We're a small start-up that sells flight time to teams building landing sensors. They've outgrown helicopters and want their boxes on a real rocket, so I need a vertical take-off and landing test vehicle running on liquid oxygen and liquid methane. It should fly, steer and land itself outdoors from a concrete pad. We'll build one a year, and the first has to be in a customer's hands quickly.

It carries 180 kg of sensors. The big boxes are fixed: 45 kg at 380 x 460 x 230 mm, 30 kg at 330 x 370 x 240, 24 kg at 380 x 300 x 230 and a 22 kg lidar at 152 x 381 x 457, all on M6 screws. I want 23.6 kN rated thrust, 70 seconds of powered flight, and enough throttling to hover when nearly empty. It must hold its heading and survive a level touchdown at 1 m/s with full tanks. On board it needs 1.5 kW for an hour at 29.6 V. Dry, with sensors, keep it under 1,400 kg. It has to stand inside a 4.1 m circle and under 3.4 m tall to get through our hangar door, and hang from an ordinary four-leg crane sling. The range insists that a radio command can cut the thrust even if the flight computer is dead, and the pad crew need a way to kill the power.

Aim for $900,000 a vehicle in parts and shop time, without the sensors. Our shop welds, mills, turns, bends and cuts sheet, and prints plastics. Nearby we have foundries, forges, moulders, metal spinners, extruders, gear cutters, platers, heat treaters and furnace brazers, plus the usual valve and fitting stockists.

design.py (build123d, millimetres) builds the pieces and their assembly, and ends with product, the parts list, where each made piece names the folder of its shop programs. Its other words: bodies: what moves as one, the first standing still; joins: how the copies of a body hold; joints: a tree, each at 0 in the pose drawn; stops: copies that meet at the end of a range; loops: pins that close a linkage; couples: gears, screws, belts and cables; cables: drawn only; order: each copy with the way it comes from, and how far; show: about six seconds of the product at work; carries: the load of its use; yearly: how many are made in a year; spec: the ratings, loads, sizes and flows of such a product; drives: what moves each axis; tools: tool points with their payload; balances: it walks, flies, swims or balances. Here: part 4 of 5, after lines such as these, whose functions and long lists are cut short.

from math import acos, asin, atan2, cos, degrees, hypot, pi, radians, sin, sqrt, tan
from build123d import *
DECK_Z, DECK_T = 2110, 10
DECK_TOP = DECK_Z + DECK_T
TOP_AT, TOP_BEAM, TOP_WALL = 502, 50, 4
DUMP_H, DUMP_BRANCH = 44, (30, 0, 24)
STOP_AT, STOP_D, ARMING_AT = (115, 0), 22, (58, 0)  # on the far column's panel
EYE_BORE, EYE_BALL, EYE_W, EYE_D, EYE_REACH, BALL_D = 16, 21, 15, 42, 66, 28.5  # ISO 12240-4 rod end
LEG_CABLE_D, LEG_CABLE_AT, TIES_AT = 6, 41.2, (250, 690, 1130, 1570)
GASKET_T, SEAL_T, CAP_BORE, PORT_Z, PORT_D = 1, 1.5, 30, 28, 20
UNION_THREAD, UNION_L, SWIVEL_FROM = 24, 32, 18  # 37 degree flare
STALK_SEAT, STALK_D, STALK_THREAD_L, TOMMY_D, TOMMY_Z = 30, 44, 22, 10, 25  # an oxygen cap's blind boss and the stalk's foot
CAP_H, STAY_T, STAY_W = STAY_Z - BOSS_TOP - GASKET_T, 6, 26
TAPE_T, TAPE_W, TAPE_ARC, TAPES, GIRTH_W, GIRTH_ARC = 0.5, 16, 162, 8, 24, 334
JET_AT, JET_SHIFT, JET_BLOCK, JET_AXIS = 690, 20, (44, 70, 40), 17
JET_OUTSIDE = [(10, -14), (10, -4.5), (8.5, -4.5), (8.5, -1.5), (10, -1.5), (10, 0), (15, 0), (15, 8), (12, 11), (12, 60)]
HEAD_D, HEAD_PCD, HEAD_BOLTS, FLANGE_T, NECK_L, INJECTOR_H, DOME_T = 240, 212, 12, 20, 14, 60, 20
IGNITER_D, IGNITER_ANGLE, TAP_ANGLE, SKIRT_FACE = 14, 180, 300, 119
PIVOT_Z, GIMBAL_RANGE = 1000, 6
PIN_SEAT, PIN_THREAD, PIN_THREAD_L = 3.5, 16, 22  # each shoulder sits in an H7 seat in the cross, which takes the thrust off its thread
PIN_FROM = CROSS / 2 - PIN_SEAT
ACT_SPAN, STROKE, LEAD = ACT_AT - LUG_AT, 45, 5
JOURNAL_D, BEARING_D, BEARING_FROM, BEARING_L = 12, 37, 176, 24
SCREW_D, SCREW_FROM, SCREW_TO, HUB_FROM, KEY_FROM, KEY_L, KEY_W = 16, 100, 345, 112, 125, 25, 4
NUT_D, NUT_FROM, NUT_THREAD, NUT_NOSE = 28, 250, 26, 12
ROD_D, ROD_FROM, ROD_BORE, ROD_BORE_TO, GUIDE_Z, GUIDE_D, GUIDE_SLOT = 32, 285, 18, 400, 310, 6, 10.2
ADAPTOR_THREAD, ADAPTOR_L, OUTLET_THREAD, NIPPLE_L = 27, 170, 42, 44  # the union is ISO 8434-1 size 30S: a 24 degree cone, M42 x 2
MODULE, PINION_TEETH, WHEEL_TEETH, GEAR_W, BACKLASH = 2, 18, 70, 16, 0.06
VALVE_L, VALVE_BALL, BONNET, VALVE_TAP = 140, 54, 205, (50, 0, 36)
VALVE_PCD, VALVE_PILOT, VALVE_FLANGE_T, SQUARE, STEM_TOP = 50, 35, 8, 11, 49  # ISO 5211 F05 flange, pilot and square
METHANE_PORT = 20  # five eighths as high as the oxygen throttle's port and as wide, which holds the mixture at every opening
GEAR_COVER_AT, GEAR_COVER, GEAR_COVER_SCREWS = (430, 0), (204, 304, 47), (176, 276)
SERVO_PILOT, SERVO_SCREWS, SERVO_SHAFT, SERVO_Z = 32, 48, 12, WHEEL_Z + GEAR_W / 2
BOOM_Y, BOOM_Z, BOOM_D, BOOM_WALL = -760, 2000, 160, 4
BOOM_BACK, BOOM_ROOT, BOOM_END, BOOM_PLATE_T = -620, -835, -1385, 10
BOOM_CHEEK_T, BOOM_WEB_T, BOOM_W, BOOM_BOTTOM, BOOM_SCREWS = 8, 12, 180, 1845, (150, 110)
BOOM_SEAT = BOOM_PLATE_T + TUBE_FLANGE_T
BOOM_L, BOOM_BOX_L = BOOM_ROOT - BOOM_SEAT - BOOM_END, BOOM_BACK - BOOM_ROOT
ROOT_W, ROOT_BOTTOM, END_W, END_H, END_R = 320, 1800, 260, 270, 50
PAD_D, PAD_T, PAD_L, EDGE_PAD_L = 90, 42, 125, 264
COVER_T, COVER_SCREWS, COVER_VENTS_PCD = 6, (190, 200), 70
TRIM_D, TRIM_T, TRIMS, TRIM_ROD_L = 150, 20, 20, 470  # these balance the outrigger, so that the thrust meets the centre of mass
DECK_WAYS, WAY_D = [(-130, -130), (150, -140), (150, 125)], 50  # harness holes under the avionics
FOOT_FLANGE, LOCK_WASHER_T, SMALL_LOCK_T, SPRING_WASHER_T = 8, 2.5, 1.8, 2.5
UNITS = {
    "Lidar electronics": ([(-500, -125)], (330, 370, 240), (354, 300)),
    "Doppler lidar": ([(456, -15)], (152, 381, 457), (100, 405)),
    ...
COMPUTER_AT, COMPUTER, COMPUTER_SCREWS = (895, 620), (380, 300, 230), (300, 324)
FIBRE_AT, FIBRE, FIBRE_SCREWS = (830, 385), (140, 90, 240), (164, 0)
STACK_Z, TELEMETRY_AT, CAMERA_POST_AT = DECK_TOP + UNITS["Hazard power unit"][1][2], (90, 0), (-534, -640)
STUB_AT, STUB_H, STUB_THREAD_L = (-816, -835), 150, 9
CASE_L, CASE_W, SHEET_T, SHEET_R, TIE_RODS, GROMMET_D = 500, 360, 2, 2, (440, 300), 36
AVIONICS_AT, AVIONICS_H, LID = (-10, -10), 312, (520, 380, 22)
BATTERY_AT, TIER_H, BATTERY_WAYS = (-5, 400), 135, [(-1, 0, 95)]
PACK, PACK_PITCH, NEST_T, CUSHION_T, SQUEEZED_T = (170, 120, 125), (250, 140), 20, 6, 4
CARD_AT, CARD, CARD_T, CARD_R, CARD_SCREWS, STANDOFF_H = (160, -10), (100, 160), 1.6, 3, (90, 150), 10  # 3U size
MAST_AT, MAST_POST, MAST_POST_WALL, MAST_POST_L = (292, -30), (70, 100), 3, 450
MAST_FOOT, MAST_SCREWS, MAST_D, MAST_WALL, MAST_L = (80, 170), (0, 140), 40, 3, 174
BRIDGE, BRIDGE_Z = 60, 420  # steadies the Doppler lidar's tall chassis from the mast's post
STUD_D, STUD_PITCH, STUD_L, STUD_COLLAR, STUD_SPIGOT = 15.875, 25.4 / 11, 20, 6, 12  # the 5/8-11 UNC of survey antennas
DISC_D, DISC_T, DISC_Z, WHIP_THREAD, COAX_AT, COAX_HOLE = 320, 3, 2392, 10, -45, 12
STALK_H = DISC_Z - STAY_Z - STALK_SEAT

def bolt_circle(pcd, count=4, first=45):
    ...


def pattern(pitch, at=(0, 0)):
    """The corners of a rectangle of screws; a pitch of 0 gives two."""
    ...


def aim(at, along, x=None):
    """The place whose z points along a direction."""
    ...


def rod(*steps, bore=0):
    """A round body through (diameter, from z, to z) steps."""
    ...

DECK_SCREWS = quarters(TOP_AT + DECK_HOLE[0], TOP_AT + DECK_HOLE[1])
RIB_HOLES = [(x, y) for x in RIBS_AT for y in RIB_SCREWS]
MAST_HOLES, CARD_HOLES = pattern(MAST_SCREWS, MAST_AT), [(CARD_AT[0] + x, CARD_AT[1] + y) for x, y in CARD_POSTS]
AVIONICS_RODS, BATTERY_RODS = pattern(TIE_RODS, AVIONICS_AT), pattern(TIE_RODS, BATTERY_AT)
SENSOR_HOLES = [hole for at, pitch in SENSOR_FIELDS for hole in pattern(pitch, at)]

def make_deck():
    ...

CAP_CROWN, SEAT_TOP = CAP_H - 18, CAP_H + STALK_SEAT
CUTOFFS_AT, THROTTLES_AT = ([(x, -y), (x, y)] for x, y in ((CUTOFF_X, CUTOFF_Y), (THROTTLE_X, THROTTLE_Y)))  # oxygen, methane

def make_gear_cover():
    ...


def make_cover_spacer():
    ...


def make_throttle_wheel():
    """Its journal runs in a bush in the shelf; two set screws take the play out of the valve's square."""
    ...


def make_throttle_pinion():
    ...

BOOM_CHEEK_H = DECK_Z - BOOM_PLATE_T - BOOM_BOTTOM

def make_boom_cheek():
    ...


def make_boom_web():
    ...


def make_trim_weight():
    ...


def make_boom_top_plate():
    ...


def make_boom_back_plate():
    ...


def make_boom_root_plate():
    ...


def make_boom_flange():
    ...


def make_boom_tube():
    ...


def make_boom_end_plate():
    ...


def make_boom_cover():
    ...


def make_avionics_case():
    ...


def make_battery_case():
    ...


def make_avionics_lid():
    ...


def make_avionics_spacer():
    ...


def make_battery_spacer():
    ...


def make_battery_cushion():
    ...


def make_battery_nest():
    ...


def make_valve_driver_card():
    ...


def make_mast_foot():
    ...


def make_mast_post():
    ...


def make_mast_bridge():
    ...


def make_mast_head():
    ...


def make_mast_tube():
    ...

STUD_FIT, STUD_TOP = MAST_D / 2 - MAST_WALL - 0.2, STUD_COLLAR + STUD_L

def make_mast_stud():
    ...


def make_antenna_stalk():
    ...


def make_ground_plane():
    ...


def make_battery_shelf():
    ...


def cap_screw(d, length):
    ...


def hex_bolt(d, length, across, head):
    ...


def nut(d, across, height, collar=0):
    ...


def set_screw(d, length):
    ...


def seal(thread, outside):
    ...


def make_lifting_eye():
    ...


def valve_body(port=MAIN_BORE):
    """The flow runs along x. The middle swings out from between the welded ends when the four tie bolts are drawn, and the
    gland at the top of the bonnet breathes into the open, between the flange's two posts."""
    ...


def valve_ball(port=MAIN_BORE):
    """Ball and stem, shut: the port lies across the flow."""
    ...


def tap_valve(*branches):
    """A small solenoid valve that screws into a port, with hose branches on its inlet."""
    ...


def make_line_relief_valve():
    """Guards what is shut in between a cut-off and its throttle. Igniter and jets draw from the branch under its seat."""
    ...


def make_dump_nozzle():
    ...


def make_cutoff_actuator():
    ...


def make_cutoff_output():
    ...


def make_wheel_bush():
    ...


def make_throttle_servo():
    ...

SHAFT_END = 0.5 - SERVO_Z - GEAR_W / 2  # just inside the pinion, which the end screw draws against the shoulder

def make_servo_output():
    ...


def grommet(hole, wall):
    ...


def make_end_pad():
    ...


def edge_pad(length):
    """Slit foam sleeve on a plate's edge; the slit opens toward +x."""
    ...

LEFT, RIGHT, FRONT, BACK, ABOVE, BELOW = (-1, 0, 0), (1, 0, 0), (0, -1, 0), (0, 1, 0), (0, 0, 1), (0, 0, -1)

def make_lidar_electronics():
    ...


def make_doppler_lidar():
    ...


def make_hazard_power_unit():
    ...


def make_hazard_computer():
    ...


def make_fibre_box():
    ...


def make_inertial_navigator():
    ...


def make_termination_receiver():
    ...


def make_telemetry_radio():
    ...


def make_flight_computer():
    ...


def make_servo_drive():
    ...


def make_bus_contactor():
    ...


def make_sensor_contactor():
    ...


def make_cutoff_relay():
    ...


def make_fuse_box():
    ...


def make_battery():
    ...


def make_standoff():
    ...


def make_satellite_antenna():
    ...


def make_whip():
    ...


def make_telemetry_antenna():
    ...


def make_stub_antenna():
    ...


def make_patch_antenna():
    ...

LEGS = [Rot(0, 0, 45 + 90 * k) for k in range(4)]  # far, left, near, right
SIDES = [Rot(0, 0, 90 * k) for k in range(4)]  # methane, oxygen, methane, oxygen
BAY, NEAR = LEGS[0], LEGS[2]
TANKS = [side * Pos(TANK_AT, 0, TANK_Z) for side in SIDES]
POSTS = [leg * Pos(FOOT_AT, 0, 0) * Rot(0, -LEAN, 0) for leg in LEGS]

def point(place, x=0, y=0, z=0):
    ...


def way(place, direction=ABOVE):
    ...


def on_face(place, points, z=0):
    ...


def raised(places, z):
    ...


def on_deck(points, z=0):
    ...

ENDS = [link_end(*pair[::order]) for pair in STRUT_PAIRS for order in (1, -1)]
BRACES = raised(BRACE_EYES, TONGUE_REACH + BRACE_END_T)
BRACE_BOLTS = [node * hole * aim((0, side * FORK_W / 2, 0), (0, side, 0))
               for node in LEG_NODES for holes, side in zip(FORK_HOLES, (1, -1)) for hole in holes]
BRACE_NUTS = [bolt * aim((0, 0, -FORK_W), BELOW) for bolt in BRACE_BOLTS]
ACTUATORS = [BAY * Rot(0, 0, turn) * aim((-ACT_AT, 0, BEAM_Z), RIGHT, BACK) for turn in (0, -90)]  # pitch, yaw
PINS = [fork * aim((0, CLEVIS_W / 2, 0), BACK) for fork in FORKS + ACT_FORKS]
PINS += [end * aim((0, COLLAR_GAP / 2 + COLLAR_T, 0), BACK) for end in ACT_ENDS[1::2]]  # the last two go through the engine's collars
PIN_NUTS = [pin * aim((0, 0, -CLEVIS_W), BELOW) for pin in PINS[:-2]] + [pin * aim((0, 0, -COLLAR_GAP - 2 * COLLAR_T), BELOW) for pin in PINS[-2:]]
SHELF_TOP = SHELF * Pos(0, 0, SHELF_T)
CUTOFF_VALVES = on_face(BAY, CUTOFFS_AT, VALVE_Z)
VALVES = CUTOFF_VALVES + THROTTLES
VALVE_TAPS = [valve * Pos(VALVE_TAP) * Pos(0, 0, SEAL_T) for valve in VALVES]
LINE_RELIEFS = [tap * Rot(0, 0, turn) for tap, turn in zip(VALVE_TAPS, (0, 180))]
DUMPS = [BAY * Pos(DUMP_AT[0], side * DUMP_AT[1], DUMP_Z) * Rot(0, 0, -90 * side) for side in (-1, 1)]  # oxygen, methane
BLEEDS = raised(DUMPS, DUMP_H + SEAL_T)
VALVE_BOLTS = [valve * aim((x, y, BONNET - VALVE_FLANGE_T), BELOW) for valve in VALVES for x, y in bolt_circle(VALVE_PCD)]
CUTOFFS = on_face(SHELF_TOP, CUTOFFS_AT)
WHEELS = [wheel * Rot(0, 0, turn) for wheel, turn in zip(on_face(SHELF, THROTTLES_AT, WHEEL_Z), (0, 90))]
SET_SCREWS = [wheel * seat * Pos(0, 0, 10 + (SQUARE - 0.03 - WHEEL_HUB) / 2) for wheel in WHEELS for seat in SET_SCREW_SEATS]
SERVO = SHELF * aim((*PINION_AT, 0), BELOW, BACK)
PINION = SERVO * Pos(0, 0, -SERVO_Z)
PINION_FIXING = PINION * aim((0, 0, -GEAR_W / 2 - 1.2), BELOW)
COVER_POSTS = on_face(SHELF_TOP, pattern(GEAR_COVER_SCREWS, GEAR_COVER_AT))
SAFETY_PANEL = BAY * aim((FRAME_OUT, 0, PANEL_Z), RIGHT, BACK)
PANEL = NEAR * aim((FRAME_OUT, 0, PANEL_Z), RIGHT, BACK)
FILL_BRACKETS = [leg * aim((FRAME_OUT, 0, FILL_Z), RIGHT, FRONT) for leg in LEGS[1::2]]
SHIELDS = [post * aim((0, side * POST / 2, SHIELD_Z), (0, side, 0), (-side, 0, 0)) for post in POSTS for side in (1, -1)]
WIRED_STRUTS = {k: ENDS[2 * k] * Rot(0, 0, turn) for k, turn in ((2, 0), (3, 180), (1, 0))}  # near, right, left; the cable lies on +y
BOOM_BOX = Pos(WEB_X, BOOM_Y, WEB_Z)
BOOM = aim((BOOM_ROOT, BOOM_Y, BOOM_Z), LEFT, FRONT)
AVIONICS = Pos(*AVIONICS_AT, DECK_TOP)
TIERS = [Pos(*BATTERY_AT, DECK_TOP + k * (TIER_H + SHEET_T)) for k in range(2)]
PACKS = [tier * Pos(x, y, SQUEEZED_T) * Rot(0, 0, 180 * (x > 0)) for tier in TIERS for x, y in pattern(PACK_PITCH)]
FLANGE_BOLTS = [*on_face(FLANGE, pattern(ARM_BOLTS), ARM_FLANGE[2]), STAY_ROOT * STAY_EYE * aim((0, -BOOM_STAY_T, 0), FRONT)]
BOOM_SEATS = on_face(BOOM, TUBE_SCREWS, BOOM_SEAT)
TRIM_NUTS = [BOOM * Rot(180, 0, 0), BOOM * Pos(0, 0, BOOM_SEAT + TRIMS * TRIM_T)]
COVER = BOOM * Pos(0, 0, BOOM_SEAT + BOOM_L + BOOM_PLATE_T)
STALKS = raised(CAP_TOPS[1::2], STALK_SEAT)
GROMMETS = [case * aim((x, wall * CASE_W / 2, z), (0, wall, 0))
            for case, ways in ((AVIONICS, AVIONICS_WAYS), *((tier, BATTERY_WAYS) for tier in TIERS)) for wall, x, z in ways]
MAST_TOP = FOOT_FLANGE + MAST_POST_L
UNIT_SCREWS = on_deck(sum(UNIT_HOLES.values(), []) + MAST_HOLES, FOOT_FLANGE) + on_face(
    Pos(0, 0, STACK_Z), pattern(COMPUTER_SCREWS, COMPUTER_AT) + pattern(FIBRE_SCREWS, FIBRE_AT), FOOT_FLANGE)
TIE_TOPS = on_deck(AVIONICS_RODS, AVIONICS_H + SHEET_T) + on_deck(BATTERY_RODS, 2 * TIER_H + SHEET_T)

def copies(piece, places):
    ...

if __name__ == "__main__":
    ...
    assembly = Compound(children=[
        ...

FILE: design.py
        *copies(valve_ball(), VALVES[:3]),  # Valve ball
        VALVES[3] * valve_body(METHANE_PORT),  # Methane throttle body-1
        VALVES[3] * valve_ball(METHANE_PORT),  # Methane throttle ball-1
        *copies(hex_bolt(6, 40, 10, 4), VALVE_BOLTS[:8]),  # Cutoff bolt
        *copies(hex_bolt(6, 20, 10, 4), VALVE_BOLTS[8:]),  # Throttle bolt
        *copies(seal(IGNITER_D, 20), VALVE_TAPS + BLEEDS),  # Tap seal
        *copies(make_line_relief_valve(), LINE_RELIEFS),  # Line relief valve
        *copies(make_dump_nozzle(), DUMPS),  # Dump nozzle
        *copies(tap_valve(FRONT, BACK), BLEEDS),  # Bleed valve
        *copies(tap_valve(RIGHT), VALVE_TAPS[2:]),  # Purge valve
        *copies(make_cutoff_actuator(), CUTOFFS),  # Cutoff actuator
        *copies(make_cutoff_output(), CUTOFFS),  # Cutoff output
        *copies(make_wheel_bush(), on_face(SHELF_TOP, THROTTLES_AT)),  # Wheel bush
        *copies(make_throttle_wheel(), WHEELS),  # Throttle wheel
        *copies(set_screw(6, 10), SET_SCREWS),  # Wheel set screw
        *copies(make_cover_spacer(), COVER_POSTS),  # Cover spacer
        SHELF_TOP * Pos(*GEAR_COVER_AT) * make_gear_cover(),  # Gear cover-1
        *copies(cap_screw(6, 60), raised(COVER_POSTS, GEAR_COVER[2])),  # Gear cover screw
        PINION * make_throttle_pinion(),  # Throttle pinion-1
        SERVO * make_throttle_servo(),  # Throttle servo-1
        PINION * Pos(0, 0, SERVO_Z) * make_servo_output(),  # Throttle servo output-1
        PINION * aim((0, 0, -GEAR_W / 2), BELOW) * rod((15, 0, 1.2), bore=5.3),  # Pinion washer-1
        PINION_FIXING * Pos(0, 0, SMALL_LOCK_T) * cap_screw(5, 12),  # Pinion screw-1
        *copies(cap_screw(5, 20), on_face(SERVO, pattern((SERVO_SCREWS,) * 2), 8)),  # Servo screw

        Pos(0, 0, DECK_Z) * make_deck(),  # Deck-1
        *copies(cap_screw(8, 25), on_deck(DECK_SCREWS)),  # Deck bolt
        *copies(cap_screw(6, 20), on_deck(RIB_HOLES)),  # Rib screw
        *copies(make_lifting_eye(), [side * Pos(TOP_AT, TOP_AT, DECK_TOP) * Rot(0, 0, 45) for side in SIDES]),  # Lifting eye
        BOOM_BOX * Pos(0, 0, BOOM_CHEEK_H / 2) * make_boom_top_plate(),  # Boom top plate-1
        BOOM_BOX * aim((0, -BOOM_W / 2, 0), BACK, RIGHT) * make_boom_cheek(),  # Boom cheek-1
        BOOM_BOX * aim((0, BOOM_W / 2, 0), FRONT, RIGHT) * make_boom_web(),  # Boom web-1
        *copies(cap_screw(10, 25), raised(FLANGE_BOLTS, SPRING_WASHER_T)),  # Flange bolt
        BOOM_BOX * aim((BOOM_BOX_L / 2, (BOOM_CHEEK_T - BOOM_WEB_T) / 2, 0), LEFT, FRONT) * make_boom_back_plate(),  # Boom back plate-1
        BOOM * make_boom_root_plate(),  # Boom root plate-1
        BOOM * Pos(0, 0, BOOM_PLATE_T) * make_boom_flange(),  # Boom flange-1
        *copies(cap_screw(8, 20), raised(BOOM_SEATS, LOCK_WASHER_T)),  # Boom screw
        BOOM * Pos(0, 0, BOOM_SEAT) * make_boom_tube(),  # Boom tube-1
        BOOM * Pos(0, 0, BOOM_SEAT + BOOM_L) * make_boom_end_plate(),  # Boom end plate-1
        *copies(make_trim_weight(), [BOOM * Pos(0, 0, BOOM_SEAT + k * TRIM_T) for k in range(TRIMS)]),  # Trim weight
        BOOM * Pos(0, 0, (BOOM_SEAT + TRIMS * TRIM_T + TRIM_ROD_L) / 2) * rod((16, -TRIM_ROD_L, 0)),  # Trim rod-1
        *copies(nut(16, 24, 14.8, 4.8), TRIM_NUTS),  # Trim lock nut
        COVER * make_boom_cover(),  # Boom cover-1
        *copies(cap_screw(6, 16), on_face(COVER, pattern(COVER_SCREWS), COVER_T)),  # Cover screw
        COVER * Pos(0, 0, 2 * BOOM_PLATE_T - PAD_L) * make_end_pad(),  # End pad-1
        BOOM * aim((ROOT_W / 2, DECK_Z - BOOM_Z - EDGE_PAD_L / 2, BOOM_PLATE_T / 2), BACK, LEFT) * edge_pad(EDGE_PAD_L),  # Edge pad-1
        BOOM * aim((15, ROOT_BOTTOM - BOOM_Z, BOOM_PLATE_T / 2), RIGHT, BACK) * edge_pad(350),  # Sill pad-1

        *copies(make_flight_computer(), on_deck(UNITS["Flight computer"][0])),  # Flight computer
        *copies(make_servo_drive(), on_deck(UNITS["Servo drive"][0])),  # Servo drive
        *copies(make_bus_contactor(), on_deck(UNITS["Bus contactor"][0])),  # Bus contactor
        *copies(make_sensor_contactor(), on_deck(UNITS["Sensor contactor"][0])),  # Sensor contactor
        *copies(make_cutoff_relay(), on_deck(UNITS["Cutoff relay"][0])),  # Cutoff relay
        *copies(make_fuse_box(), on_deck(UNITS["Fuse box"][0])),  # Fuse box
        *copies(make_standoff(), on_deck(CARD_HOLES)),  # Standoff
        *copies(make_valve_driver_card(), on_deck([CARD_AT], STANDOFF_H)),  # Valve driver card
        *copies(cap_screw(3, 6), on_deck(CARD_HOLES, STANDOFF_H + CARD_T)),  # Card screw
        *copies(make_avionics_spacer(), on_deck(AVIONICS_RODS)),  # Avionics spacer
        *copies(make_battery_spacer(), [spacer for tier in TIERS for spacer in on_face(tier, pattern(TIE_RODS))]),  # Battery spacer
        AVIONICS * make_avionics_case(),  # Avionics case-1
        AVIONICS * Pos(0, 0, AVIONICS_H + SHEET_T - LID[2]) * make_avionics_lid(),  # Avionics lid-1
        *copies(make_battery_cushion(), [tier * Pos(0, 0, z) for tier in TIERS for z in (0, TIER_H - SHEET_T - CUSHION_T)]),  # Battery cushion
        *copies(make_battery_nest(), [tier * Pos(0, 0, CUSHION_T) for tier in TIERS]),  # Battery nest
        *copies(make_battery(), PACKS),  # Battery
        *copies(make_battery_case(), TIERS),  # Battery case
        TIERS[0] * Pos(0, 0, TIER_H) * make_battery_shelf(),  # Battery shelf-1
        *copies(grommet(GROMMET_D, SHEET_T), GROMMETS),  # Grommet
        *copies(grommet(WAY_D, DECK_T), on_deck(DECK_WAYS)),  # Deck grommet
        *copies(rod((6, -340, 0)), on_deck(AVIONICS_RODS, 340 - DECK_T)),  # Avionics tie rod
        *copies(rod((6, -295, 0)), on_deck(BATTERY_RODS, 295 - DECK_T)),  # Battery tie rod
        *copies(nut(6, 10, 5.2, 1.8), TIE_TOPS),  # Tie lock nut
        *copies(make_inertial_navigator(), on_deck(UNITS["Inertial navigator"][0])),  # Inertial navigator
        *copies(make_termination_receiver(), on_deck(UNITS["Termination receiver"][0])),  # Termination receiver
        *copies(make_telemetry_radio(), on_deck(UNITS["Telemetry radio"][0])),  # Telemetry radio
        *copies(make_lidar_electronics(), on_deck(UNITS["Lidar electronics"][0])),  # Lidar electronics
        *copies(make_doppler_lidar(), on_deck(UNITS["Doppler lidar"][0])),  # Doppler lidar
        *copies(make_hazard_power_unit(), on_deck(UNITS["Hazard power unit"][0])),  # Hazard power unit
        Pos(*COMPUTER_AT, STACK_Z) * make_hazard_computer(),  # Hazard computer-1
        Pos(*FIBRE_AT, STACK_Z) * make_fibre_box(),  # Fibre box-1
        *copies(cap_screw(6, 16), UNIT_SCREWS),  # Unit screw
        *copies(make_mast_foot(), on_deck([MAST_AT])),  # Mast foot
        *copies(make_mast_post(), on_deck([MAST_AT], FOOT_FLANGE)),  # Mast post
        Pos(*MAST_AT, DECK_TOP) * aim((0, 0, BRIDGE_Z), RIGHT, ABOVE) * make_mast_bridge(),  # Mast bridge-1
        *copies(make_mast_head(), on_deck([MAST_AT], MAST_TOP)),  # Mast head
        *copies(make_mast_tube(), on_deck([MAST_AT], MAST_TOP + FOOT_FLANGE)),  # Mast tube
        *copies(make_mast_stud(), on_deck([MAST_AT], MAST_TOP + FOOT_FLANGE + MAST_L)),  # Mast stud
        *copies(make_satellite_antenna(), on_deck([MAST_AT], MAST_TOP + FOOT_FLANGE + MAST_L + STUD_COLLAR)),  # Satellite antenna
        Pos(*COMPUTER_AT, STACK_Z) * Pos(*TELEMETRY_AT, COMPUTER[2]) * make_telemetry_antenna(),  # Telemetry antenna-1
        *copies(make_patch_antenna(), on_deck([CAMERA_POST_AT])),  # Patch antenna
        *copies(make_stub_antenna(), on_deck([STUB_AT])),  # Stub antenna
        *copies(make_antenna_stalk(), STALKS),  # Antenna stalk
        *copies(make_ground_plane(), raised(STALKS, STALK_H)),  # Ground plane
        *copies(grommet(COAX_HOLE, DISC_T), [stalk * Pos(COAX_AT, 0, STALK_H + DISC_T) for stalk in STALKS]),  # Coax grommet
        *copies(make_whip(), raised(STALKS, STALK_H + DISC_T)),  # Whip antenna
    ])


# The product

AL, SHEET_AL, STAINLESS = "aluminium 6061-T6", "aluminium 5052-H32", "stainless steel 304"
BARE, STEEL, FOIL, WHITE, BLACK = "aluminium", "stainless steel", "polished aluminium", "white paint", "black paint"
DARK = "#3a3632 paint"


def made(material, finish, *names, **more):
    return {name: {"folder": name.lower().replace(" ", "_"), "material": material, "finish": finish, **more} for name in names}


def bought(name, finish, grams, material=STAINLESS, *threads):
    return {"bought": name, "finish": finish, "material": material, "grams": grams, **({"threads": list(threads)} if threads else {})}


def male(d, pitch, start, end):
    return {"male": True, "d": d, "pitch": pitch, "from": [0, 0, start], "to": [0, 0, end]}


def female(d, pitch, start, end, at=(0, 0)):
    return {"male": False, "d": d, "pitch": pitch, "from": [*at, start], "to": [*at, end]}


def stack_threads():
    (x0, y0), top = UNITS["Hazard power unit"][0][0], UNITS["Hazard power unit"][1][2]
    return [female(6, 1, top, top - 15, (x - x0, y - y0))
            for x, y in pattern(COMPUTER_SCREWS, COMPUTER_AT) + pattern(FIBRE_SCREWS, FIBRE_AT)]


PORT_THREAD, SHANK = male(PORT_D, 1.5, 0, -20), male(16, 2, 26, EYE_REACH)
FLARE_NUT = female(UNION_THREAD, 1.5, SWIVEL_FROM, UNION_L)
ROD_END, BOSS_SEAL = "spherical rod end ISO 12240-4, bore 16, M16", "PTFE-coated stainless boss seal for cryogenic ports, "
COUPLING, COUPLING_THREAD = "quick-disconnect coupling with check valve and dust cap, M20 x 1.5, keyed for ", male(PORT_D, 1.5, 0, -26)
STOP_UNIT, TAP_THREAD = "emergency stop button for a 22 hole, latching, three contacts", male(IGNITER_D, 1.5, 0, -12)
MOTOR = "frameless brushless motor 60 x 50, 28 V 300 W, 1.5 N m rated, 4 N m peak"
SCREW_SET = "ball screw 16 x 5 with threaded nut, ends machined, with a thrust collar"
BEARING = "pair of angular contact ball bearings 7301, back to back"
ENCODER = "multi-turn absolute magnetic encoder, 5 V"
BALL_VALVE = "three-piece cryogenic ball valve DN32, 50 bar, vented ball, PTFE seats, extended bonnet, butt-weld ends"
TAP_PORT = female(IGNITER_D, 1.5, VALVE_TAP[2], VALVE_TAP[2] - 14, VALVE_TAP[:2])
SERVO_UNIT = "planetary gear servo motor with encoder, 28 V 120 W, 12 N m rated, 30 N m peak, 80 rpm"
CUTOFF_UNIT = "spring-return quarter-turn valve actuator, shuts without power, with position encoder, 28 V 100 W, 25 N m"
HAND_VALVE = "cryogenic hand vent valve with swivel nut and hand wheel"

# Screws, gimbal pins and hub nuts that have no locking washer or nut go in with thread lock.
STANDARD = {
    "Jam nut": "ISO4035 M16", "Shelf bolt": "ISO4762 M8x35", "Sensor screw": "ISO4762 M5x12", "Shield screw": "ISO7380 M5x10",
    "Socket nut": "ISO4035 M16x1.5", "Stay bolt": "ISO4762 M8x20",
    "Hub nut": "ISO4035 M12", "Actuator screw": "ISO4762 M5x20", "Cable gland": "GLAND M16", "Rib screw": "ISO4762 M6x20",
    "Guide screw": "ISO4762 M6x6",  # class 12.9: it stops the actuator's peak of 4.5 kN
    "Cutoff bolt": "ISO4017 M6x40", "Throttle bolt": "ISO4017 M6x20", "Servo screw": "ISO4762 M5x20", "Pinion screw": "ISO4762 M5x12",
    "Wheel set screw": "ISO4026 M6x10",
    "Gear cover screw": "ISO4762 M6x60", "Deck bolt": "ISO4762 M8x25", "Flange bolt": "ISO4762 M10x25", "Trim rod": f"ROD M16x{TRIM_ROD_L}",
    "Trim lock nut": "ISO7040 M16", "Cover screw": "ISO4762 M6x16", "Card screw": "ISO4762 M3x6", "Avionics tie rod": "ROD M6x340",
    "Battery tie rod": "ROD M6x295", "Tie lock nut": "ISO7040 M6", "Unit screw": "ISO4762 M6x16", "Clip screw": "ISO4762 M5x8",
    "Optics screw": "ISO4762 M6x20", "Boom screw": "ISO4762 M8x20",
}
# What the propellants chill is austenitic, and stays tough; where it has no thread lock, it goes in with oxygen-safe PFPE paste.
CRYOGENIC = {
    "Seat bolt": "ISO4762 M10x40 A4-80", "Cap bolt": "ISO4762 M10x90 A4-80", "Head bolt": "ISO4762 M8x100 A4-80",
    "Yoke screw": "ISO4762 M8x35 A4-80", "Jet screw": "ISO4762 M5x50 A4-80", "Coupling nut": "ISO4035 M20x1.5 A4",
}
PIECES = {
    **made(AL, BARE, "Frame node", "Lower beam", "Seat plate", "Column", "Thrust beam", "Thrust plate", "Node cap", "Knee", "Top node",
           "Top beam", "Strut clevis", "Brace clevis", "Actuator clevis", "Shelf hanger", "Umbilical panel", "Fill bracket", "Safety panel",
           "Outrigger arm", "Deck rib", "Strut plug", "Brace", "Brace end", "Brace eye", "Leg node", "Post", "Tank stay", "Boom top plate",
           "Boom cheek", "Boom back plate", "Boom root plate", "Boom tube", "Boom end plate", "Boom web", "Boom arm", "Arm flange",
           "Mast foot", "Mast post", "Mast head", "Ground plane", "Yoke", "Motor housing", "Actuator cap", "Actuator barrel",
           "Valve shelf", "Cover spacer", "Avionics spacer", "Battery spacer", "Dump bracket", "Optics bracket", "Boom flange", "Mast bridge"),
    # these are of 6061, aged after welding
    **made(AL, BARE, "Hemisphere", "Sump", "Top boss", "Backing ring", "Baffle ring", "Middle baffle", "Lower baffle", "Slosh vane",
           "Vortex plate", "Jet lug"),
    **made(AL, BARE, "Deck", threads=[female(6, 1, 0, DECK_T, at) for at in AVIONICS_RODS + BATTERY_RODS + SENSOR_HOLES]),
    **made(AL, FOIL, "Strut"),
    **made(AL, WHITE, "Mast tube", "Boom cover"),
    **made(AL, WHITE, "Mast stud", threads=[male(STUD_D, STUD_PITCH, STUD_COLLAR + 4, STUD_TOP)]),
    **made("mild steel S235", "zinc steel", "Trim weight"),
    **made(AL, DARK, "Jet guard"),
    **made(AL, BARE, "Methane cap"),
    **made(AL, BARE, "Oxygen cap", threads=[female(PORT_D, 1.5, SEAT_TOP, CAP_H + 4)]),
    **made(SHEET_AL, BARE, "Avionics lid", "Gear cover", "Boom stay"),
    **made(SHEET_AL, WHITE, "Post shield"),
    **made(SHEET_AL, BLACK, "Avionics case", "Battery case", "Battery shelf"),
    **made(STAINLESS, STEEL, "Foot stem", "Stem cap", "Chamber flange", "Injector", "Injector dome",
           "Actuator collar", "Push rod", "Feed line", "Riser", "Return bend"),
    **made(STAINLESS, "#5a3c2c stainless steel", "Foot plate"),
    **made(STAINLESS, "blackened steel", "Nozzle", "Chamber"),
    **made("copper", "copper", "Nozzle liner", "Chamber liner"),
    **made(STAINLESS, STEEL, "Jet block",
           threads=[{"male": False, "d": PORT_D, "pitch": 1.5, "from": [0, JET_BLOCK[1] / 2, JET_AXIS],
                     "to": [0, JET_BLOCK[1] / 2 - 15, JET_AXIS]}]),
    **made(STAINLESS, STEEL, "Jet nozzle", threads=[male(PORT_D, 1.5, JET_OUTSIDE[1][1], JET_OUTSIDE[0][1])]),
    **made("alloy steel 42CrMo4", "nickel", "Gimbal cross", "Throttle wheel", "Throttle pinion"),
    **made("steel C45", "blackened steel", "Rotor hub"),
    **made("PTFE", "white plastic", "Cap gasket"),
    **made("phenolic laminate", "#b9b48c plastic", "Seat spacer"),
    **made(AL, WHITE, "Antenna stalk", threads=[male(PORT_D, 1.5, -3, -STALK_THREAD_L)]),
    **made("felt", FOIL, "Insulation blanket", "Foot boot", "Node wrap", "Column wrap", "Sump wrap"),
    **made("fabric", FOIL, "Seam tape", "Girth tape", "Jet line wrap"),
    **made("fabric", "#ff4a14 plastic", "Vent streamer"),
    **made("foam", "black plastic", "Battery nest", "Battery cushion"),
    **made("FR4", "green plastic", "Valve driver card"),
    **{name: {"bought": size} for name, size in STANDARD.items()},
    **{name: {"bought": size, "finish": STEEL, "material": "stainless steel 316"} for name, size in CRYOGENIC.items()},
    "Rod end": bought(ROD_END, STEEL, 210, STAINLESS, SHANK),
    "Actuator eye": bought(ROD_END + ", steel on steel, dry film, wide ball", STEEL, 160, STAINLESS, SHANK),
    "Actuator ball": bought(ROD_END + ", steel on steel, dry film, wide ball", STEEL, 50),
    "Clevis pin": bought("shoulder screw ISO 7379 16 x 50, M12, stainless", STEEL, 125, STAINLESS, male(12, 1.75, -50, -68)),
    "Pin nut": bought("all-metal flange lock nut DIN 6927 M12, stainless", STEEL, 22, STAINLESS, female(12, 1.75, 0, 13.1)),
    "Brace bolt": bought("shoulder screw ISO 7379 10 x 70, M8, stainless", STEEL, 58, STAINLESS, male(8, 1.25, -70, -83)),
    "Brace nut": bought("all-metal flange lock nut DIN 6927 M8, stainless", STEEL, 8, STAINLESS, female(8, 1.25, 0, 9.4)),
    "Lifting eye": bought("eye bolt DIN 580 M20, long shank", "blackened steel", 450, "steel C45", male(20, 2.5, 0, -50)),
    "Crush pad": bought("aluminium honeycomb crush core, 1.1 MPa, cut to size", BARE, 90, SHEET_AL),
    "Foot pin": bought("slotted spring pin ISO 8752 10 x 110, stainless", STEEL, 42),
    "Laser altimeter": bought("laser altimeter, 28 V 5 W", "#6b6862 paint", 1100, AL),
    "Engine camera": bought("engine camera, 28 V 3 W", "#7a5a22 paint", 300, AL),
    "Plume camera": bought("plume camera, 28 V 3 W", "#8a3a24 paint", 450, AL),
    "Cable tie": bought("cable tie 8 x 300", "black plastic", 4, "PA6"),
    "Cable clip": bought("cushioned P-clip DIN 3016, 10 x 12", STEEL, 6),
    "Drain cap": bought("drain coupling with dust cap, M20 x 1.5", FOIL, 600, STAINLESS, PORT_THREAD),
    "Helium coupling": bought(COUPLING + "helium", "#1c2330 paint", 450, STAINLESS, COUPLING_THREAD),
    "Methane coupling": bought(COUPLING + "methane", "#1c2330 paint", 450, STAINLESS, COUPLING_THREAD),
    "Oxygen coupling": bought(COUPLING + "oxygen", "#1c2330 paint", 520, STAINLESS, COUPLING_THREAD),
    "Stop button": bought(STOP_UNIT, "yellow plastic", 45, "PA6-GF30", male(STOP_D, 1, 0, -16)),
    "Stop head": bought(STOP_UNIT, "red plastic", 15, "PA6-GF30"),
    "Stop nut": bought("panel nut M22 x 1", "nickel", 6, "brass C360", female(STOP_D, 1, 0, 4)),
    "Arming plug": bought("circular shorting plug MIL-DTL-38999", "#c0281e paint", 35, AL, female(20, 1, 6, 18)),
    "Live sign": bought("engraved sign, self-adhesive: 45 kg sensor box stays live", "yellow paint", 7, SHEET_AL),
    "Port union": bought("port union, M20 x 1.5 to 37 degree flare", STEEL, 120, STAINLESS, PORT_THREAD, male(UNION_THREAD, 1.5, UNION_L, 16)),
    "Port seal": bought(BOSS_SEAL + "M20", STEEL, 2.5),
    "Outlet seal": bought(BOSS_SEAL + "M27", STEEL, 3),
    "Tap seal": bought(BOSS_SEAL + "M14", STEEL, 1.5),
    "Jet valve seal": bought(BOSS_SEAL + "M8", STEEL, 1),
    "Skirt seal": bought("sealing ring DIN 7603 A 14 x 20 x 1.5", "copper", 2, "copper"),
    "Chamber seal": bought("silver-plated metal C-ring for inside pressure, 184 x 3.2", STEEL, 14),
    "Umbilical socket": bought("circular socket MIL-DTL-38999, M16 x 1.5", BLACK, 40, AL, male(16, 1.5, 0, -14)),
    "Arming socket": bought("circular socket MIL-DTL-38999, two poles, M16 x 1.5", BLACK, 40, AL, male(16, 1.5, 0, -14), male(20, 1, 18, 5)),
    "Vent valve": bought("cryogenic solenoid vent valve with swivel nut, 28 V 25 W", STEEL, 2600, STAINLESS, FLARE_NUT),
    "Relief valve": bought("relief valve, 27 bar, with a burst disc of 32 bar", STEEL, 1000, STAINLESS, male(PORT_D, 1.5, 0, -16)),
    "Burst disc": bought("burst disc in holder, 32 bar", STEEL, 600, STAINLESS, PORT_THREAD),
    "Pressurant tee": bought("open hose tee with swivel nut and pressure transducer, 0 to 35 bar", STEEL, 380, STAINLESS, FLARE_NUT),
    "Hand valve": bought(HAND_VALVE, STEEL, 800, STAINLESS, FLARE_NUT),
    "Hand wheel": bought(HAND_VALVE, "yellow paint", 90, AL),
    "Jet valve": bought("cryogenic solenoid valve with a hose tee on its inlet, 28 V 12 W, M8 x 1", STEEL, 220, STAINLESS, male(8, 1, 0, -10)),
    "Spark plug": bought("coil-on-plug spark igniter with a projected electrode, 28 V, M10 x 1", "#7d1f1a plastic", 80, STAINLESS, male(10, 1, 0, -9)),
    "Igniter": bought("spark torch igniter with exciter and two solenoid valves, 28 V 30 W, M14 x 1.5", STEEL, 390, STAINLESS,
                      male(IGNITER_D, 1.5, 0, -30)),
    "Chamber transducer": bought("pressure transducer, 0 to 25 bar, M14 x 1.5", STEEL, 130, STAINLESS, male(IGNITER_D, 1.5, 0, -16)),
    "Injector elbow": bought("weld elbow 35 x 1.5 with a hose end", STEEL, 110),
    "Film elbow": bought("weld elbow 16 x 1.5 with a hose end", STEEL, 25),
    "Gimbal bush": bought("flanged bronze bush 20 x 24 x 22, bore E6", "bronze", 32, "phosphor bronze"),
    "Gimbal pin": bought("shoulder screw ISO 7379 20 x 30, M16", "blackened steel", 180, "alloy steel 42CrMo4",
                         male(PIN_THREAD, 2, PIN_FROM, PIN_FROM - PIN_THREAD_L)),
    "Gimbal stator": bought(MOTOR, "copper", 620, "electrical steel M270-35A"),
    "Gimbal rotor": bought(MOTOR, "nickel", 120, "steel C45"),
    "Hub key": bought("parallel key DIN 6885 B 4 x 4 x 25", "steel", 3, "steel C45"),
    "Screw bearing outer": bought(BEARING, "steel", 75, "bearing steel 100Cr6"),
    "Screw bearing inner": bought(BEARING, "steel", 45, "bearing steel 100Cr6"),
    "Abutment ring": bought("support washer DIN 988 27 x 37 x 2", "steel", 8, "spring steel"),
    "Collar shim": bought("shim ring DIN 988 16 x 22 x 1, stainless", STEEL, 1.4),
    "Ball screw": bought(SCREW_SET, "steel", 300, "bearing steel 100Cr6", male(JOURNAL_D, 1.75, SCREW_FROM, HUB_FROM + 3)),
    "Ball nut": bought(SCREW_SET, "steel", 140, "bearing steel 100Cr6", male(NUT_THREAD, 1.5, ROD_FROM, ROD_FROM + NUT_NOSE)),
    "Rod bush": bought("PTFE-lined plain bush 32 x 36 x 30", "bronze", 48, "phosphor bronze"),
    "Rod wiper": bought("rod wiper ring 32 x 36 x 4", "black rubber", 2, "rubber FKM"),
    "Barrel sleeve": bought("silicone fire sleeve, bore 45", "#8a3a24 rubber", 65, "silicone"),
    "Encoder head": bought(ENCODER, "black plastic", 30, "PBT-GF30"),
    "Encoder magnet": bought(ENCODER, "nickel", 2, "steel C45"),
    "Outlet adaptor": bought("long stud coupling, M27 x 2 to ISO 8434-1 30S, M42 x 2", STEEL, 520, STAINLESS, male(ADAPTOR_THREAD, 2, 0, -24),
                             male(OUTLET_THREAD, 2, ADAPTOR_L, ADAPTOR_L - 21)),
    "Weld nipple": bought("weld nipple ISO 8434-1 30S, for 30 x 2 tube", STEEL, 90),
    "Union nut": bought("union nut ISO 8434-1 30S, M42 x 2", STEEL, 220, STAINLESS, female(OUTLET_THREAD, 2, -16, 4)),
    "Line elbow": bought("butt-weld elbow 35 x 1.5, radius 38", STEEL, 80),
    "Feed tee": bought("butt-weld tee 30 x 2, outlet 35 x 1.5, with a drain branch", STEEL, 380),
    "Line lagging": bought("foil-faced aerogel pipe wrap, 10 thick and 400 wide", FOIL, 90, "felt"),
    "Valve body": bought(BALL_VALVE, STEEL, 3200, STAINLESS, TAP_PORT),
    "Valve ball": bought(BALL_VALVE, STEEL, 590),
    "Methane throttle body": bought(BALL_VALVE + ", port 32 x 20", STEEL, 3200, STAINLESS, TAP_PORT),
    "Methane throttle ball": bought(BALL_VALVE + ", port 32 x 20", STEEL, 690),
    "Line relief valve": bought("cryogenic thermal relief valve, 35 bar, with a hose branch on its inlet, M14 x 1.5", STEEL, 300, STAINLESS,
                                TAP_THREAD),
    "Dump nozzle": bought("bulkhead tee M20 x 1.5, with a port M14 x 1.5 and a hose branch", STEEL, 230, STAINLESS, COUPLING_THREAD,
                          female(IGNITER_D, 1.5, DUMP_H, DUMP_H - 14)),
    "Bleed valve": bought("cryogenic solenoid valve with two hose branches on its inlet, 28 V 12 W, M14 x 1.5", STEEL, 280, STAINLESS, TAP_THREAD),
    "Purge valve": bought("solenoid valve with check valve, 28 V 12 W, M14 x 1.5", STEEL, 280, STAINLESS, TAP_THREAD),
    "Wheel bush": bought("flanged bronze bush 30 x 35 x 18, graphite-plugged", "bronze", 44, "phosphor bronze"),
    "Cutoff actuator": bought(CUTOFF_UNIT, "#8c1d18 paint", 2300, AL, *(female(6, 1, 0, 15, at) for at in bolt_circle(VALVE_PCD))),
    "Cutoff output": bought(CUTOFF_UNIT, "steel", 120),
    "Throttle servo": bought(SERVO_UNIT, BLACK, 1500, AL),
    "Throttle servo output": bought(SERVO_UNIT, "steel", 70, STAINLESS, female(5, 0.8, SHAFT_END, SHAFT_END + 12.5)),
    "Pinion washer": bought("large washer ISO 7093, 5.3 x 15 x 1.2", STEEL, 1.5),
    "Lock washer": bought("wedge-locking washer pair for M8", STEEL, 1.5),
    "Small lock washer": bought("wedge-locking washer pair for M5", STEEL, 0.5),
    "Spring washer": bought("conical spring washer DIN 6796 for M10, stainless", STEEL, 6.5),
    "Sealing ring": bought("sealing ring DIN 7603 A 20 x 26 x 1.5", "copper", 3, "copper"),
    "End pad": bought("foam edge lagging, 1.1 m, taped into a ring", "#17171a plastic", 250, "foam"),
    "Edge pad": bought("slit foam pipe lagging 90 x 264", "#17171a plastic", 60, "foam"),
    "Sill pad": bought("slit foam pipe lagging 90 x 350", "#17171a plastic", 80, "foam"),
    "Flight computer": bought("3U CompactPCI flight computer with backplane, watchdog and backup inertial unit, 28 V 60 W",
                              "#8a8f96 paint", 5500, AL),
    "Servo drive": bought("brushless servo drive, 28 V, 20 A rated, 40 A peak", "#30508c paint", 550, AL),
    "Bus contactor": bought("two-pole latching bus contactor with set and trip coils, fused, 28 V 150 A", "black plastic", 300, "PBT-GF30"),
    "Sensor contactor": bought("sealed contactor, normally open, 28 V 50 A", "black plastic", 300, "PBT-GF30"),
    "Cutoff relay": bought("hermetically sealed relay, normally open, 28 V 10 A, coil 300 ohm", "#8a8f96 paint", 90, AL),
    "Fuse box": bought("power distribution unit for two buses, with twelve fused branches, 28 V", "#8a8f96 paint", 700, AL),
    "Standoff": bought("hexagon standoff M3 x 10, male and female", "nickel", 2, "brass C360", male(3, 0.5, 0, -6),
                       female(3, 0.5, STANDOFF_H, 3)),
    "Battery": bought("lithium polymer battery 29.6 V 30 Ah with protection board and thermistor", "#2b4a8a plastic", 6000, "PVC"),
    "Grommet": bought("rubber grommet for a 36 hole", "black rubber", 8, "rubber EPDM"),
    "Deck grommet": bought("rubber grommet for a 50 hole in a 10 panel", "black rubber", 14, "rubber EPDM"),
    "Coax grommet": bought("rubber grommet for a 12 hole", "black rubber", 1, "rubber EPDM"),
    "Inertial navigator": bought("satellite and inertial navigation unit, 28 V 45 W", BLACK, 9500, AL),
    "Termination receiver": bought("thrust termination receiver with relay and standby cell, 28 V 5 W", WHITE, 700, AL),
    "Telemetry radio": bought("spread-spectrum telemetry radio, 28 V 10 W", WHITE, 450, AL),
    "Lidar electronics": bought("flash lidar electronics unit, 28 V 300 W", WHITE, 30000, AL),
    "Doppler lidar": bought("Doppler lidar chassis, 28 V 145 W", WHITE, 22000, AL),
    "Doppler head": bought("Doppler lidar optical head with three telescopes, fibre-fed", WHITE, 5000, AL),
    "Hazard power unit": bought("hazard detection power unit with its own cells, 28 V", WHITE, 45000, AL, *stack_threads()),
    "Hazard computer": bought("hazard detection computer, 28 V 250 W", WHITE, 24000, AL,
                              female(12, 1.75, COMPUTER[2], COMPUTER[2] - 16, TELEMETRY_AT)),
    "Fibre box": bought("optical fibre junction box", "#5a3a2a paint", 2000, AL),
    "Satellite antenna": bought("geodetic satellite antenna, 160 across, 5/8-11 UNC mount", "#86b82e plastic", 500, "ASA",
                                female(STUD_D, STUD_PITCH, 0, STUD_L + 1)),
    "Telemetry antenna": bought("whip antenna with four radials on a 70 base, M12", WHITE, 700, AL, male(12, 1.75, 0, -14)),
    "Patch antenna": bought("patch antenna on a post, M10", WHITE, 200, AL, male(10, 1.5, 0, -DECK_T)),
    "Stub antenna": bought("stub antenna, M10 stud", WHITE, 60, AL, male(10, 1.5, 0, -STUB_THREAD_L)),
    "Whip antenna": bought("UHF whip antenna, M10 stud", DARK, 90, STAINLESS, male(WHIP_THREAD, 1.5, 0, -18)),
}


def named(piece, *numbers):
    return [f"{piece}-{number}" for number in numbers]


def run_of(piece, count, group=0):
    """The copies of a piece that belong to one leg, tank or actuator."""
    return named(piece, *range(group * count + 1, (group + 1) * count + 1))


def each(number, *pieces):
    return [f"{piece}-{number}" for piece in pieces]


def joined(how, piece, *others):
    return [[piece, other, how] for other in others]


def bay(x, y, z):
    return list(point(BAY, x, y, z))


HEAD_WASHERS, YOKE_WASHERS = named("Lock washer", *range(9, 21)), (run_of("Lock washer", 4, 5), run_of("Lock washer", 4, 6))
AXES, FEEDS, BAFFLES = ("pitch", "yaw"), ("oxygen", "methane"), ("Lower baffle", "Middle baffle", "Baffle ring")
VALVE_PARTS = [*(each(n, "Valve body", "Valve ball") for n in (1, 2, 3)), each(1, "Methane throttle body", "Methane throttle ball")]
BODIES = {
    "frame": [],
    "gimbal cross": ["Gimbal cross-1", *run_of("Gimbal pin", 4)],
    "engine": [*each(1, "Nozzle", "Chamber", "Chamber flange", "Chamber seal", "Injector", "Injector dome", "Nozzle liner",
                     "Chamber liner", "Igniter", "Chamber transducer"),
               *run_of("Actuator collar", 2), *run_of("Head bolt", HEAD_BOLTS), *run_of("Injector elbow", 2), *run_of("Film elbow", 2),
               *run_of("Skirt seal", 2), "Yoke-2", *run_of("Yoke screw", 4, 1), *HEAD_WASHERS, *YOKE_WASHERS[1],
               *named("Gimbal bush", 3, 4), *named("Actuator ball", 2, 4), *run_of("Collar shim", 4),
               *each(len(PINS) - 1, "Clevis pin", "Pin nut"), *each(len(PINS), "Clevis pin", "Pin nut")],
    "throttle": ["Throttle wheel-1", "Valve ball-3", "Encoder magnet-3", *run_of("Wheel set screw", 2)],
    "methane throttle": ["Throttle wheel-2", "Methane throttle ball-1", *run_of("Wheel set screw", 2, 1)],
    "throttle pinion": [*each(1, "Throttle pinion", "Throttle servo output", "Pinion washer", "Pinion screw"), "Small lock washer-17"],
}
for k, (axis, feed) in enumerate(zip(AXES, FEEDS)):
    BODIES[f"{axis} actuator"] = [*each(k + 1, "Motor housing", "Actuator cap", "Actuator barrel", "Gimbal stator", "Screw bearing outer",
                                        "Rod bush", "Rod wiper", "Barrel sleeve", "Encoder head", "Cable gland"),
                                  *run_of("Actuator screw", 8, k), *run_of("Abutment ring", 2, k),
                                  f"Actuator eye-{2 * k + 1}", f"Jam nut-{len(ENDS) + 2 * k + 1}"]
    BODIES[f"{axis} rod"] = [*each(k + 1, "Push rod", "Ball nut", "Guide screw"), f"Actuator eye-{2 * k + 2}",
                             f"Jam nut-{len(ENDS) + 2 * k + 2}"]
    BODIES[f"{axis} rotor"] = each(k + 1, "Ball screw", "Screw bearing inner", "Rotor hub", "Hub key",
                                   "Hub nut", "Gimbal rotor", "Encoder magnet")
    BODIES[f"{feed} cutoff"] = each(k + 1, "Valve ball", "Cutoff output")

# Welds are TIG; the feed lines are orbital-welded once the valves hang in their bores. The dome is furnace-brazed onto the injector,
# and the liners, by all their ribs, into the welded shell.
JOINS = [
    *joined("weld", "Frame node-5", "Thrust plate-1", "Node cap-1", *run_of("Thrust beam", 4)),
    *joined("weld", "Thrust beam-1", *run_of("Shelf hanger", 2)), *joined("press", "Valve shelf-1", *run_of("Wheel bush", 2)),
    *joined("glue", "Gear cover-1", "Encoder head-3"), *joined("glue", "Valve ball-3", "Encoder magnet-3"),
    *joined("weld", "Column-1", "Safety panel-1", "Outrigger arm-1"), *joined("weld", "Outrigger arm-1", *run_of("Deck rib", 2)),
    *joined("glue", "Safety panel-1", "Live sign-1"),
    *joined("weld", "Lower beam-3", "Actuator clevis-1"), *joined("weld", "Lower beam-2", "Actuator clevis-2"),
    *joined("weld", "Column-3", "Umbilical panel-1"), *joined("weld", "Column-2", "Fill bracket-1"),
    *joined("weld", "Column-4", "Fill bracket-2"), *joined("weld", "Lower beam-1", "Optics bracket-1"),
    *joined("weld", "Lower beam-4", "Dump bracket-1"), *joined("weld", "Lower beam-2", "Dump bracket-2"),
    *joined("glue", "Column-3", *run_of("Column wrap", 3)),  # taped on
    *joined("weld", "Chamber-1", "Nozzle-1", "Chamber flange-1"), *joined("weld", "Nozzle-1", *run_of("Actuator collar", 2)),
    *joined("weld", "Nozzle-1", "Film elbow-2"), *joined("braze", "Nozzle-1", "Nozzle liner-1"),
    *joined("braze", "Chamber liner-1", *each(1, "Nozzle", "Chamber", "Chamber flange", "Nozzle liner")),
    *joined("weld", "Injector dome-1", "Film elbow-1", *run_of("Injector elbow", 2)),
    *joined("braze", "Injector-1", "Injector dome-1"),
    *(pair for k in range(4) for pair in joined("press", f"Yoke-{k // 2 + 1}", f"Gimbal bush-{k + 1}")),
    *joined("weld", "Feed tee-1", "Feed line-2", "Feed line-4", "Riser-1"),
    *joined("weld", "Feed tee-2", "Feed line-1", "Feed line-3", "Line elbow-2"),
    *joined("weld", "Riser-1", "Line elbow-1"), *joined("glue", "Girth tape-3", "Jet line wrap-1"),
    *joined("weld", "Boom arm-1", "Column-3", "Arm flange-1"), *joined("weld", "Column-3", "Boom stay-1"),
    *joined("weld", "Boom top plate-1", "Boom cheek-1", "Boom web-1", "Boom back plate-1"),
    *joined("weld", "Boom root plate-1", "Boom cheek-1", "Boom web-1"),
    *joined("weld", "Boom back plate-1", "Boom cheek-1", "Boom web-1"),
    *joined("weld", "Boom tube-1", "Boom flange-1", "Boom end plate-1"),
    *joined("glue", "Boom root plate-1", "Edge pad-1", "Sill pad-1"),  # taped on
    *joined("glue", "Boom end plate-1", "End pad-1"),  # taped on
    *joined("weld", "Mast post-1", "Mast foot-1", "Mast head-1", "Mast bridge-1"),
    *joined("weld", "Mast tube-1", "Mast head-1", "Mast stud-1"),
    *([tie, f"Strut-{k + 1}", "tie"] for j, k in enumerate(WIRED_STRUTS) for tie in run_of("Cable tie", len(TIES_AT), j)),
]
for k in range(4):
    n, after = k + 1, (k + 1) % 4 + 1
    JOINS += [
        *joined("weld", f"Lower beam-{n}", f"Frame node-{n}", f"Frame node-{after}", f"Column-{n}", *run_of("Brace clevis", 2, k)),
        *joined("weld", f"Frame node-{n}", f"Seat plate-{n}"),
        *joined("weld", f"Column-{n}", *each(n, "Thrust beam", "Knee", "Top node", "Strut clevis")),
        *joined("weld", f"Thrust beam-{n}", f"Knee-{n}"), *joined("weld", f"Top node-{n}", f"Top beam-{n}", f"Top beam-{after}"),
        *joined("weld", f"Strut-{n}", *run_of("Strut plug", 2, k)),
        *(pair for brace in (2 * n - 1, 2 * n) for pair in joined("weld", f"Brace end-{brace}", *each(brace, "Brace", "Brace eye"))),
        *joined("glue", f"Frame node-{n}", f"Node wrap-{2 * n}", f"Node wrap-{(2 * n - 3) % 8}"),  # taped on
        *joined("weld", f"Post-{n}", f"Leg node-{n}"), *joined("weld", f"Foot stem-{n}", *each(n, "Foot plate", "Stem cap")),
        *joined("glue", f"Stem cap-{n}", f"Crush pad-{n}"),
        *joined("press", f"Post-{n}", f"Foot pin-{n}"), *joined("glue", f"Post-{n}", f"Foot boot-{n}"),  # the boot is taped on
        *joined("weld", f"Hemisphere-{2 * n - 1}", f"Hemisphere-{2 * n}", *each(n, "Sump", "Backing ring", *BAFFLES),
                *run_of("Slosh vane", 4, k)),
        *joined("weld", f"Hemisphere-{2 * n}", f"Top boss-{n}", f"Backing ring-{n}"),
        *(pair for vane in run_of("Slosh vane", 4, k) for pair in joined("weld", vane, *each(n, "Vortex plate", "Lower baffle"))),
        # The blankets are taped to the tank
        *(pair for half in (2 * n - 1, 2 * n)
          for pair in joined("glue", f"Insulation blanket-{half}", f"Hemisphere-{half}", *run_of("Seam tape", TAPES, k))),
        *joined("glue", f"Girth tape-{n}", *run_of("Seam tape", TAPES, k)),
        *joined("glue", f"Sump-{n}", *run_of("Sump wrap", 2, k)), *joined("glue", f"Feed line-{n}", f"Line lagging-{n}"),  # taped on
        *joined("weld", f"Weld nipple-{n}", f"Feed line-{n}"),
    ]
for k in range(2):
    n = k + 1
    JOINS += [
        *joined("weld", f"Jet lug-{n}", *run_of("Hemisphere", 2, 2 * k), *run_of("Jet guard", 2, k)),
        *joined("weld", f"Valve body-{n}", *each(n, "Line elbow", "Return bend")), *joined("weld", f"Return bend-{n}", VALVE_PARTS[k + 2][0]),
        *joined("glue", f"Motor housing-{n}", f"Gimbal stator-{n}"), *joined("glue", f"Rotor hub-{n}", f"Gimbal rotor-{n}"),
        *joined("glue", f"Actuator cap-{n}", f"Encoder head-{n}"), *joined("glue", f"Ball screw-{n}", f"Encoder magnet-{n}"),
        *joined("glue", f"Battery cushion-{2 * n - 1}", ("Deck-1", "Battery shelf-1")[k], f"Battery nest-{n}"),
        *joined("glue", f"Battery case-{n}", f"Battery cushion-{2 * n}"),
        *joined("press", f"Actuator barrel-{n}", f"Rod bush-{n}", f"Rod wiper-{n}", f"Barrel sleeve-{n}"),  # the sleeve is stretched on
    ]

PIVOT, STEM_AXIS = [0, 0, PIVOT_Z], list(ABOVE)
JOINTS = [
    {"name": "pitch", "type": "hinge", "on": "frame", "moves": "gimbal cross", "at": PIVOT, "axis": bay(0, 1, 0),
     "range": [-GIMBAL_RANGE, GIMBAL_RANGE]},
    {"name": "yaw", "type": "hinge", "on": "gimbal cross", "moves": "engine", "at": PIVOT, "axis": bay(1, 0, 0),
     "range": [-GIMBAL_RANGE, GIMBAL_RANGE]},
    {"name": "throttle", "type": "hinge", "on": "frame", "moves": "throttle", "at": list(point(WHEELS[0])), "axis": STEM_AXIS,
     "range": [0, 90]},
    {"name": "methane throttle", "type": "hinge", "on": "frame", "moves": "methane throttle", "at": list(point(WHEELS[1])),
     "axis": STEM_AXIS, "range": [-90, 0]},
    {"name": "throttle pinion", "type": "hinge", "on": "frame", "moves": "throttle pinion", "at": list(point(PINION)), "axis": STEM_AXIS},
]
LOOPS, COUPLES = [], [
    {"follows": "throttle pinion", "drive": "throttle", "ratio": -WHEEL_TEETH / PINION_TEETH, "between": ["Throttle pinion-1", "Throttle wheel-1"]},
    {"follows": "methane throttle", "drive": "throttle", "ratio": -1, "between": ["Throttle wheel-2", "Throttle wheel-1"]}]
DRIVES = [{"joint": "throttle", "by": ["Throttle servo-1", "Throttle servo output-1"], "rated": 40, "peak": 100, "speed": 120}]
for k, (axis, feed, actuator) in enumerate(zip(AXES, FEEDS, ACTUATORS)):
    line = {"at": list(point(actuator)), "axis": list(way(actuator))}
    JOINTS += [
        # The rear eye could swing further; the range is what the gimbal lets it use
        {"name": f"{axis} mount", "type": "ball", "on": "frame", "moves": f"{axis} actuator", **line,
         "range": [-GIMBAL_RANGE, GIMBAL_RANGE]},
        {"name": f"{axis} stroke", "type": "slide", "on": f"{axis} actuator", "moves": f"{axis} rod", **line, "range": [-STROKE, STROKE]},
        {"name": f"{axis} rotor", "type": "hinge", "on": f"{axis} actuator", "moves": f"{axis} rotor", **line},
        {"name": f"{feed} cutoff", "type": "hinge", "on": "frame", "moves": f"{feed} cutoff", "at": list(point(CUTOFF_VALVES[k])),
         "axis": STEM_AXIS, "range": [0, 90]},
    ]
    LOOPS.append({"type": "ball", "between": [f"{axis} rod", "engine"], "at": list(point(actuator, z=ACT_SPAN)), "axis": list(ABOVE)})
    COUPLES.append({"follows": f"{axis} rotor", "drive": f"{axis} stroke", "ratio": -360 / LEAD,
                    "between": each(k + 1, "Ball screw", "Ball nut"), "unit": True})
    # 1.5 N m on a lead of 5 at 90% pushes 1.7 kN, 395 under the pivot.
    DRIVES += [{"joint": axis, "by": each(k + 1, "Gimbal stator", "Gimbal rotor"), "rated": 670, "peak": 1780, "speed": 20},
               {"joint": f"{feed} cutoff", "by": each(k + 1, "Cutoff actuator", "Cutoff output"), "rated": 25, "peak": 40, "speed": 180}]
STOPS = [{"joint": f"{axis} stroke", "at": end, "between": each(k + 1, "Guide screw", "Actuator barrel")} for k, axis in enumerate(AXES)
         for end in (-STROKE, STROKE)]


# Order of assembly

def put(names, direction=None, travel=100):
    names = [names] if isinstance(names, str) else names
    return {"put": names, **({"from": list(direction), "travel": travel} if direction is not None else {})}


def put_along(names, *moves):
    """Goes in by several straight moves, listed from its place outward."""
    return {"put": [names] if isinstance(names, str) else names, "path": [list(move) for move in moves]}


def group(name, steps):
    return {"group": name, "steps": steps}


def frame_steps():
    steps = [put(run_of("Frame node", 4)), put(run_of("Lower beam", 4), ABOVE, 150), put(run_of("Seat plate", 4), ABOVE, 40)]
    steps += [put(run_of("Brace clevis", 2, k), way(leg, RIGHT)) for k, leg in enumerate(LEGS)]
    steps += [put(run_of("Actuator clevis", 2), ABOVE, 150), put(run_of("Column", 4), ABOVE, 200),
              group("thrust cross", [put("Frame node-5"), put("Thrust plate-1", BELOW, 50), put("Node cap-1", ABOVE, 30),
                                     put(run_of("Thrust beam", 4), ABOVE, 150), put(run_of("Shelf hanger", 2), BELOW, 50)]),
              put("@thrust cross", ABOVE, 1200), put(run_of("Knee", 4), ABOVE, 900)]
    steps += [put(f"Strut clevis-{k + 1}", way(leg, RIGHT)) for k, leg in enumerate(LEGS)]
    steps += [put("Boom arm-1", way(NEAR, RIGHT), 30), put("Arm flange-1", FRONT, 30), put("Boom stay-1", way(NEAR, FRONT), 30),
              put("Outrigger arm-1", RIGHT, 80), put(run_of("Deck rib", 2), ABOVE, 30), put("Safety panel-1", way(SAFETY_PANEL))]
    steps += [put(run_of("Top node", 4), ABOVE), put(run_of("Top beam", 4), ABOVE), put("Umbilical panel-1", way(PANEL))]
    steps += [put(f"Fill bracket-{k + 1}", way(bracket)) for k, bracket in enumerate(FILL_BRACKETS)]
    steps += [*(put(f"Dump bracket-{k + 1}", way(dump, RIGHT), 30) for k, dump in enumerate(DUMPS)), put("Optics bracket-1", ABOVE, 30)]
    return steps


def end_steps(j):
    """The end of a strut, with its jam nut and rod end."""
    return [put(copy, -way(ENDS[j]), 80) for copy in each(j + 1, "Strut plug", "Jam nut", "Rod end")]


def pinned(j):
    return [put(f"Clevis pin-{j + 1}", way(PINS[j]), 85),
            put_along(f"Pin nut-{j + 1}", way(PIN_NUTS[j], (0, 0, 17.2)), (0, 0, -120) if j >= len(ENDS) else way(PIN_NUTS[j], (0, 0, 120)))]

def leg_steps(k):
    n, down, side, braces = k + 1, -way(POSTS[k]), way(POSTS[k], BACK), (2 * k, 2 * k + 1)
    welded, frame = [], [put(f"Post-{n}"), put(f"Leg node-{n}", ABOVE)]
    for j in braces:
        welded.append(group(f"brace {j + 1}", [put(f"Brace-{j + 1}"),
                                               *(put(copy, -way(BRACES[j]), 30) for copy in each(j + 1, "Brace end", "Brace eye"))]))
        frame += [put(f"@brace {j + 1}", ABOVE), put(run_of("Brace bolt", 4, j), way(BRACE_BOLTS[4 * j]), 100),
                  *(put_along(copy, way(BRACE_NUTS[4 * j], (0, 0, 13)), (0, 0, 150)) for copy in run_of("Brace nut", 4, j))]
    frame += [put(f"@foot {n}", down, 400), put(f"Foot pin-{n}", side, 130)]
    for j in braces:
        frame += [put(names, way(SHIELDS[j]), 30)
                  for names in (f"Post shield-{j + 1}", run_of("Small lock washer", 2, j), run_of("Shield screw", 2, j))]
    return [group(f"strut {n}", [put(f"Strut-{n}"), *(step for j in braces for step in end_steps(j))]),
            put(f"@strut {n}", BELOW, 150), *pinned(2 * k), *welded,
            group(f"foot {n}", [put(f"Foot plate-{n}"), put(f"Foot stem-{n}", ABOVE),
                                *(put(copy, -down, 30) for copy in each(n, "Stem cap", "Crush pad"))]),
            group(f"leg {n}", [*frame, {"put": [f"Foot boot-{n}"], "in_place": "wound"}]),
            put(f"@leg {n}", BELOW, 150), *(step for j in braces for step in pinned(len(ENDS) + j)), *pinned(2 * k + 1)]


def tank_steps(k):
    n, lower, upper, outward = k + 1, 2 * k + 1, 2 * k + 2, way(TANKS[k], RIGHT)
    tank = [put(f"Hemisphere-{lower}"), put(f"Sump-{n}", BELOW, 60), put(run_of("Slosh vane", 4, k), ABOVE, 650),
            *(put(copy, ABOVE, 500) for copy in each(n, "Vortex plate", *BAFFLES)),
            put(f"Backing ring-{n}", ABOVE, 50), put(f"@crown {n}", ABOVE)]
    if k % 2 == 0:
        tank += [put(f"Jet lug-{k // 2 + 1}", outward, 60), put(run_of("Jet guard", 2, k // 2), outward, 120)]
    tank += [put(f"Insulation blanket-{lower}", BELOW, 700), put(f"Insulation blanket-{upper}", ABOVE, 700),
             put(f"Outlet seal-{n}", -outward, 20), put(f"Outlet adaptor-{n}", -outward, 50),
             {"put": run_of("Seam tape", TAPES, k), "in_place": "wound"}, {"put": [f"Girth tape-{n}"], "in_place": "wound"},
             {"put": run_of("Sump wrap", 2, k), "in_place": "wound"}]
    return [group(f"crown {n}", [put(f"Hemisphere-{upper}"), put(f"Top boss-{n}", ABOVE, 60)]),
            group(f"tank {n}", tank), put(f"Seat spacer-{n}", ABOVE, 30), put(f"@tank {n}", outward, 1400),
            put(run_of("Spring washer", 4, k), BELOW, 140), put(run_of("Seat bolt", 4, k), BELOW, 180)]
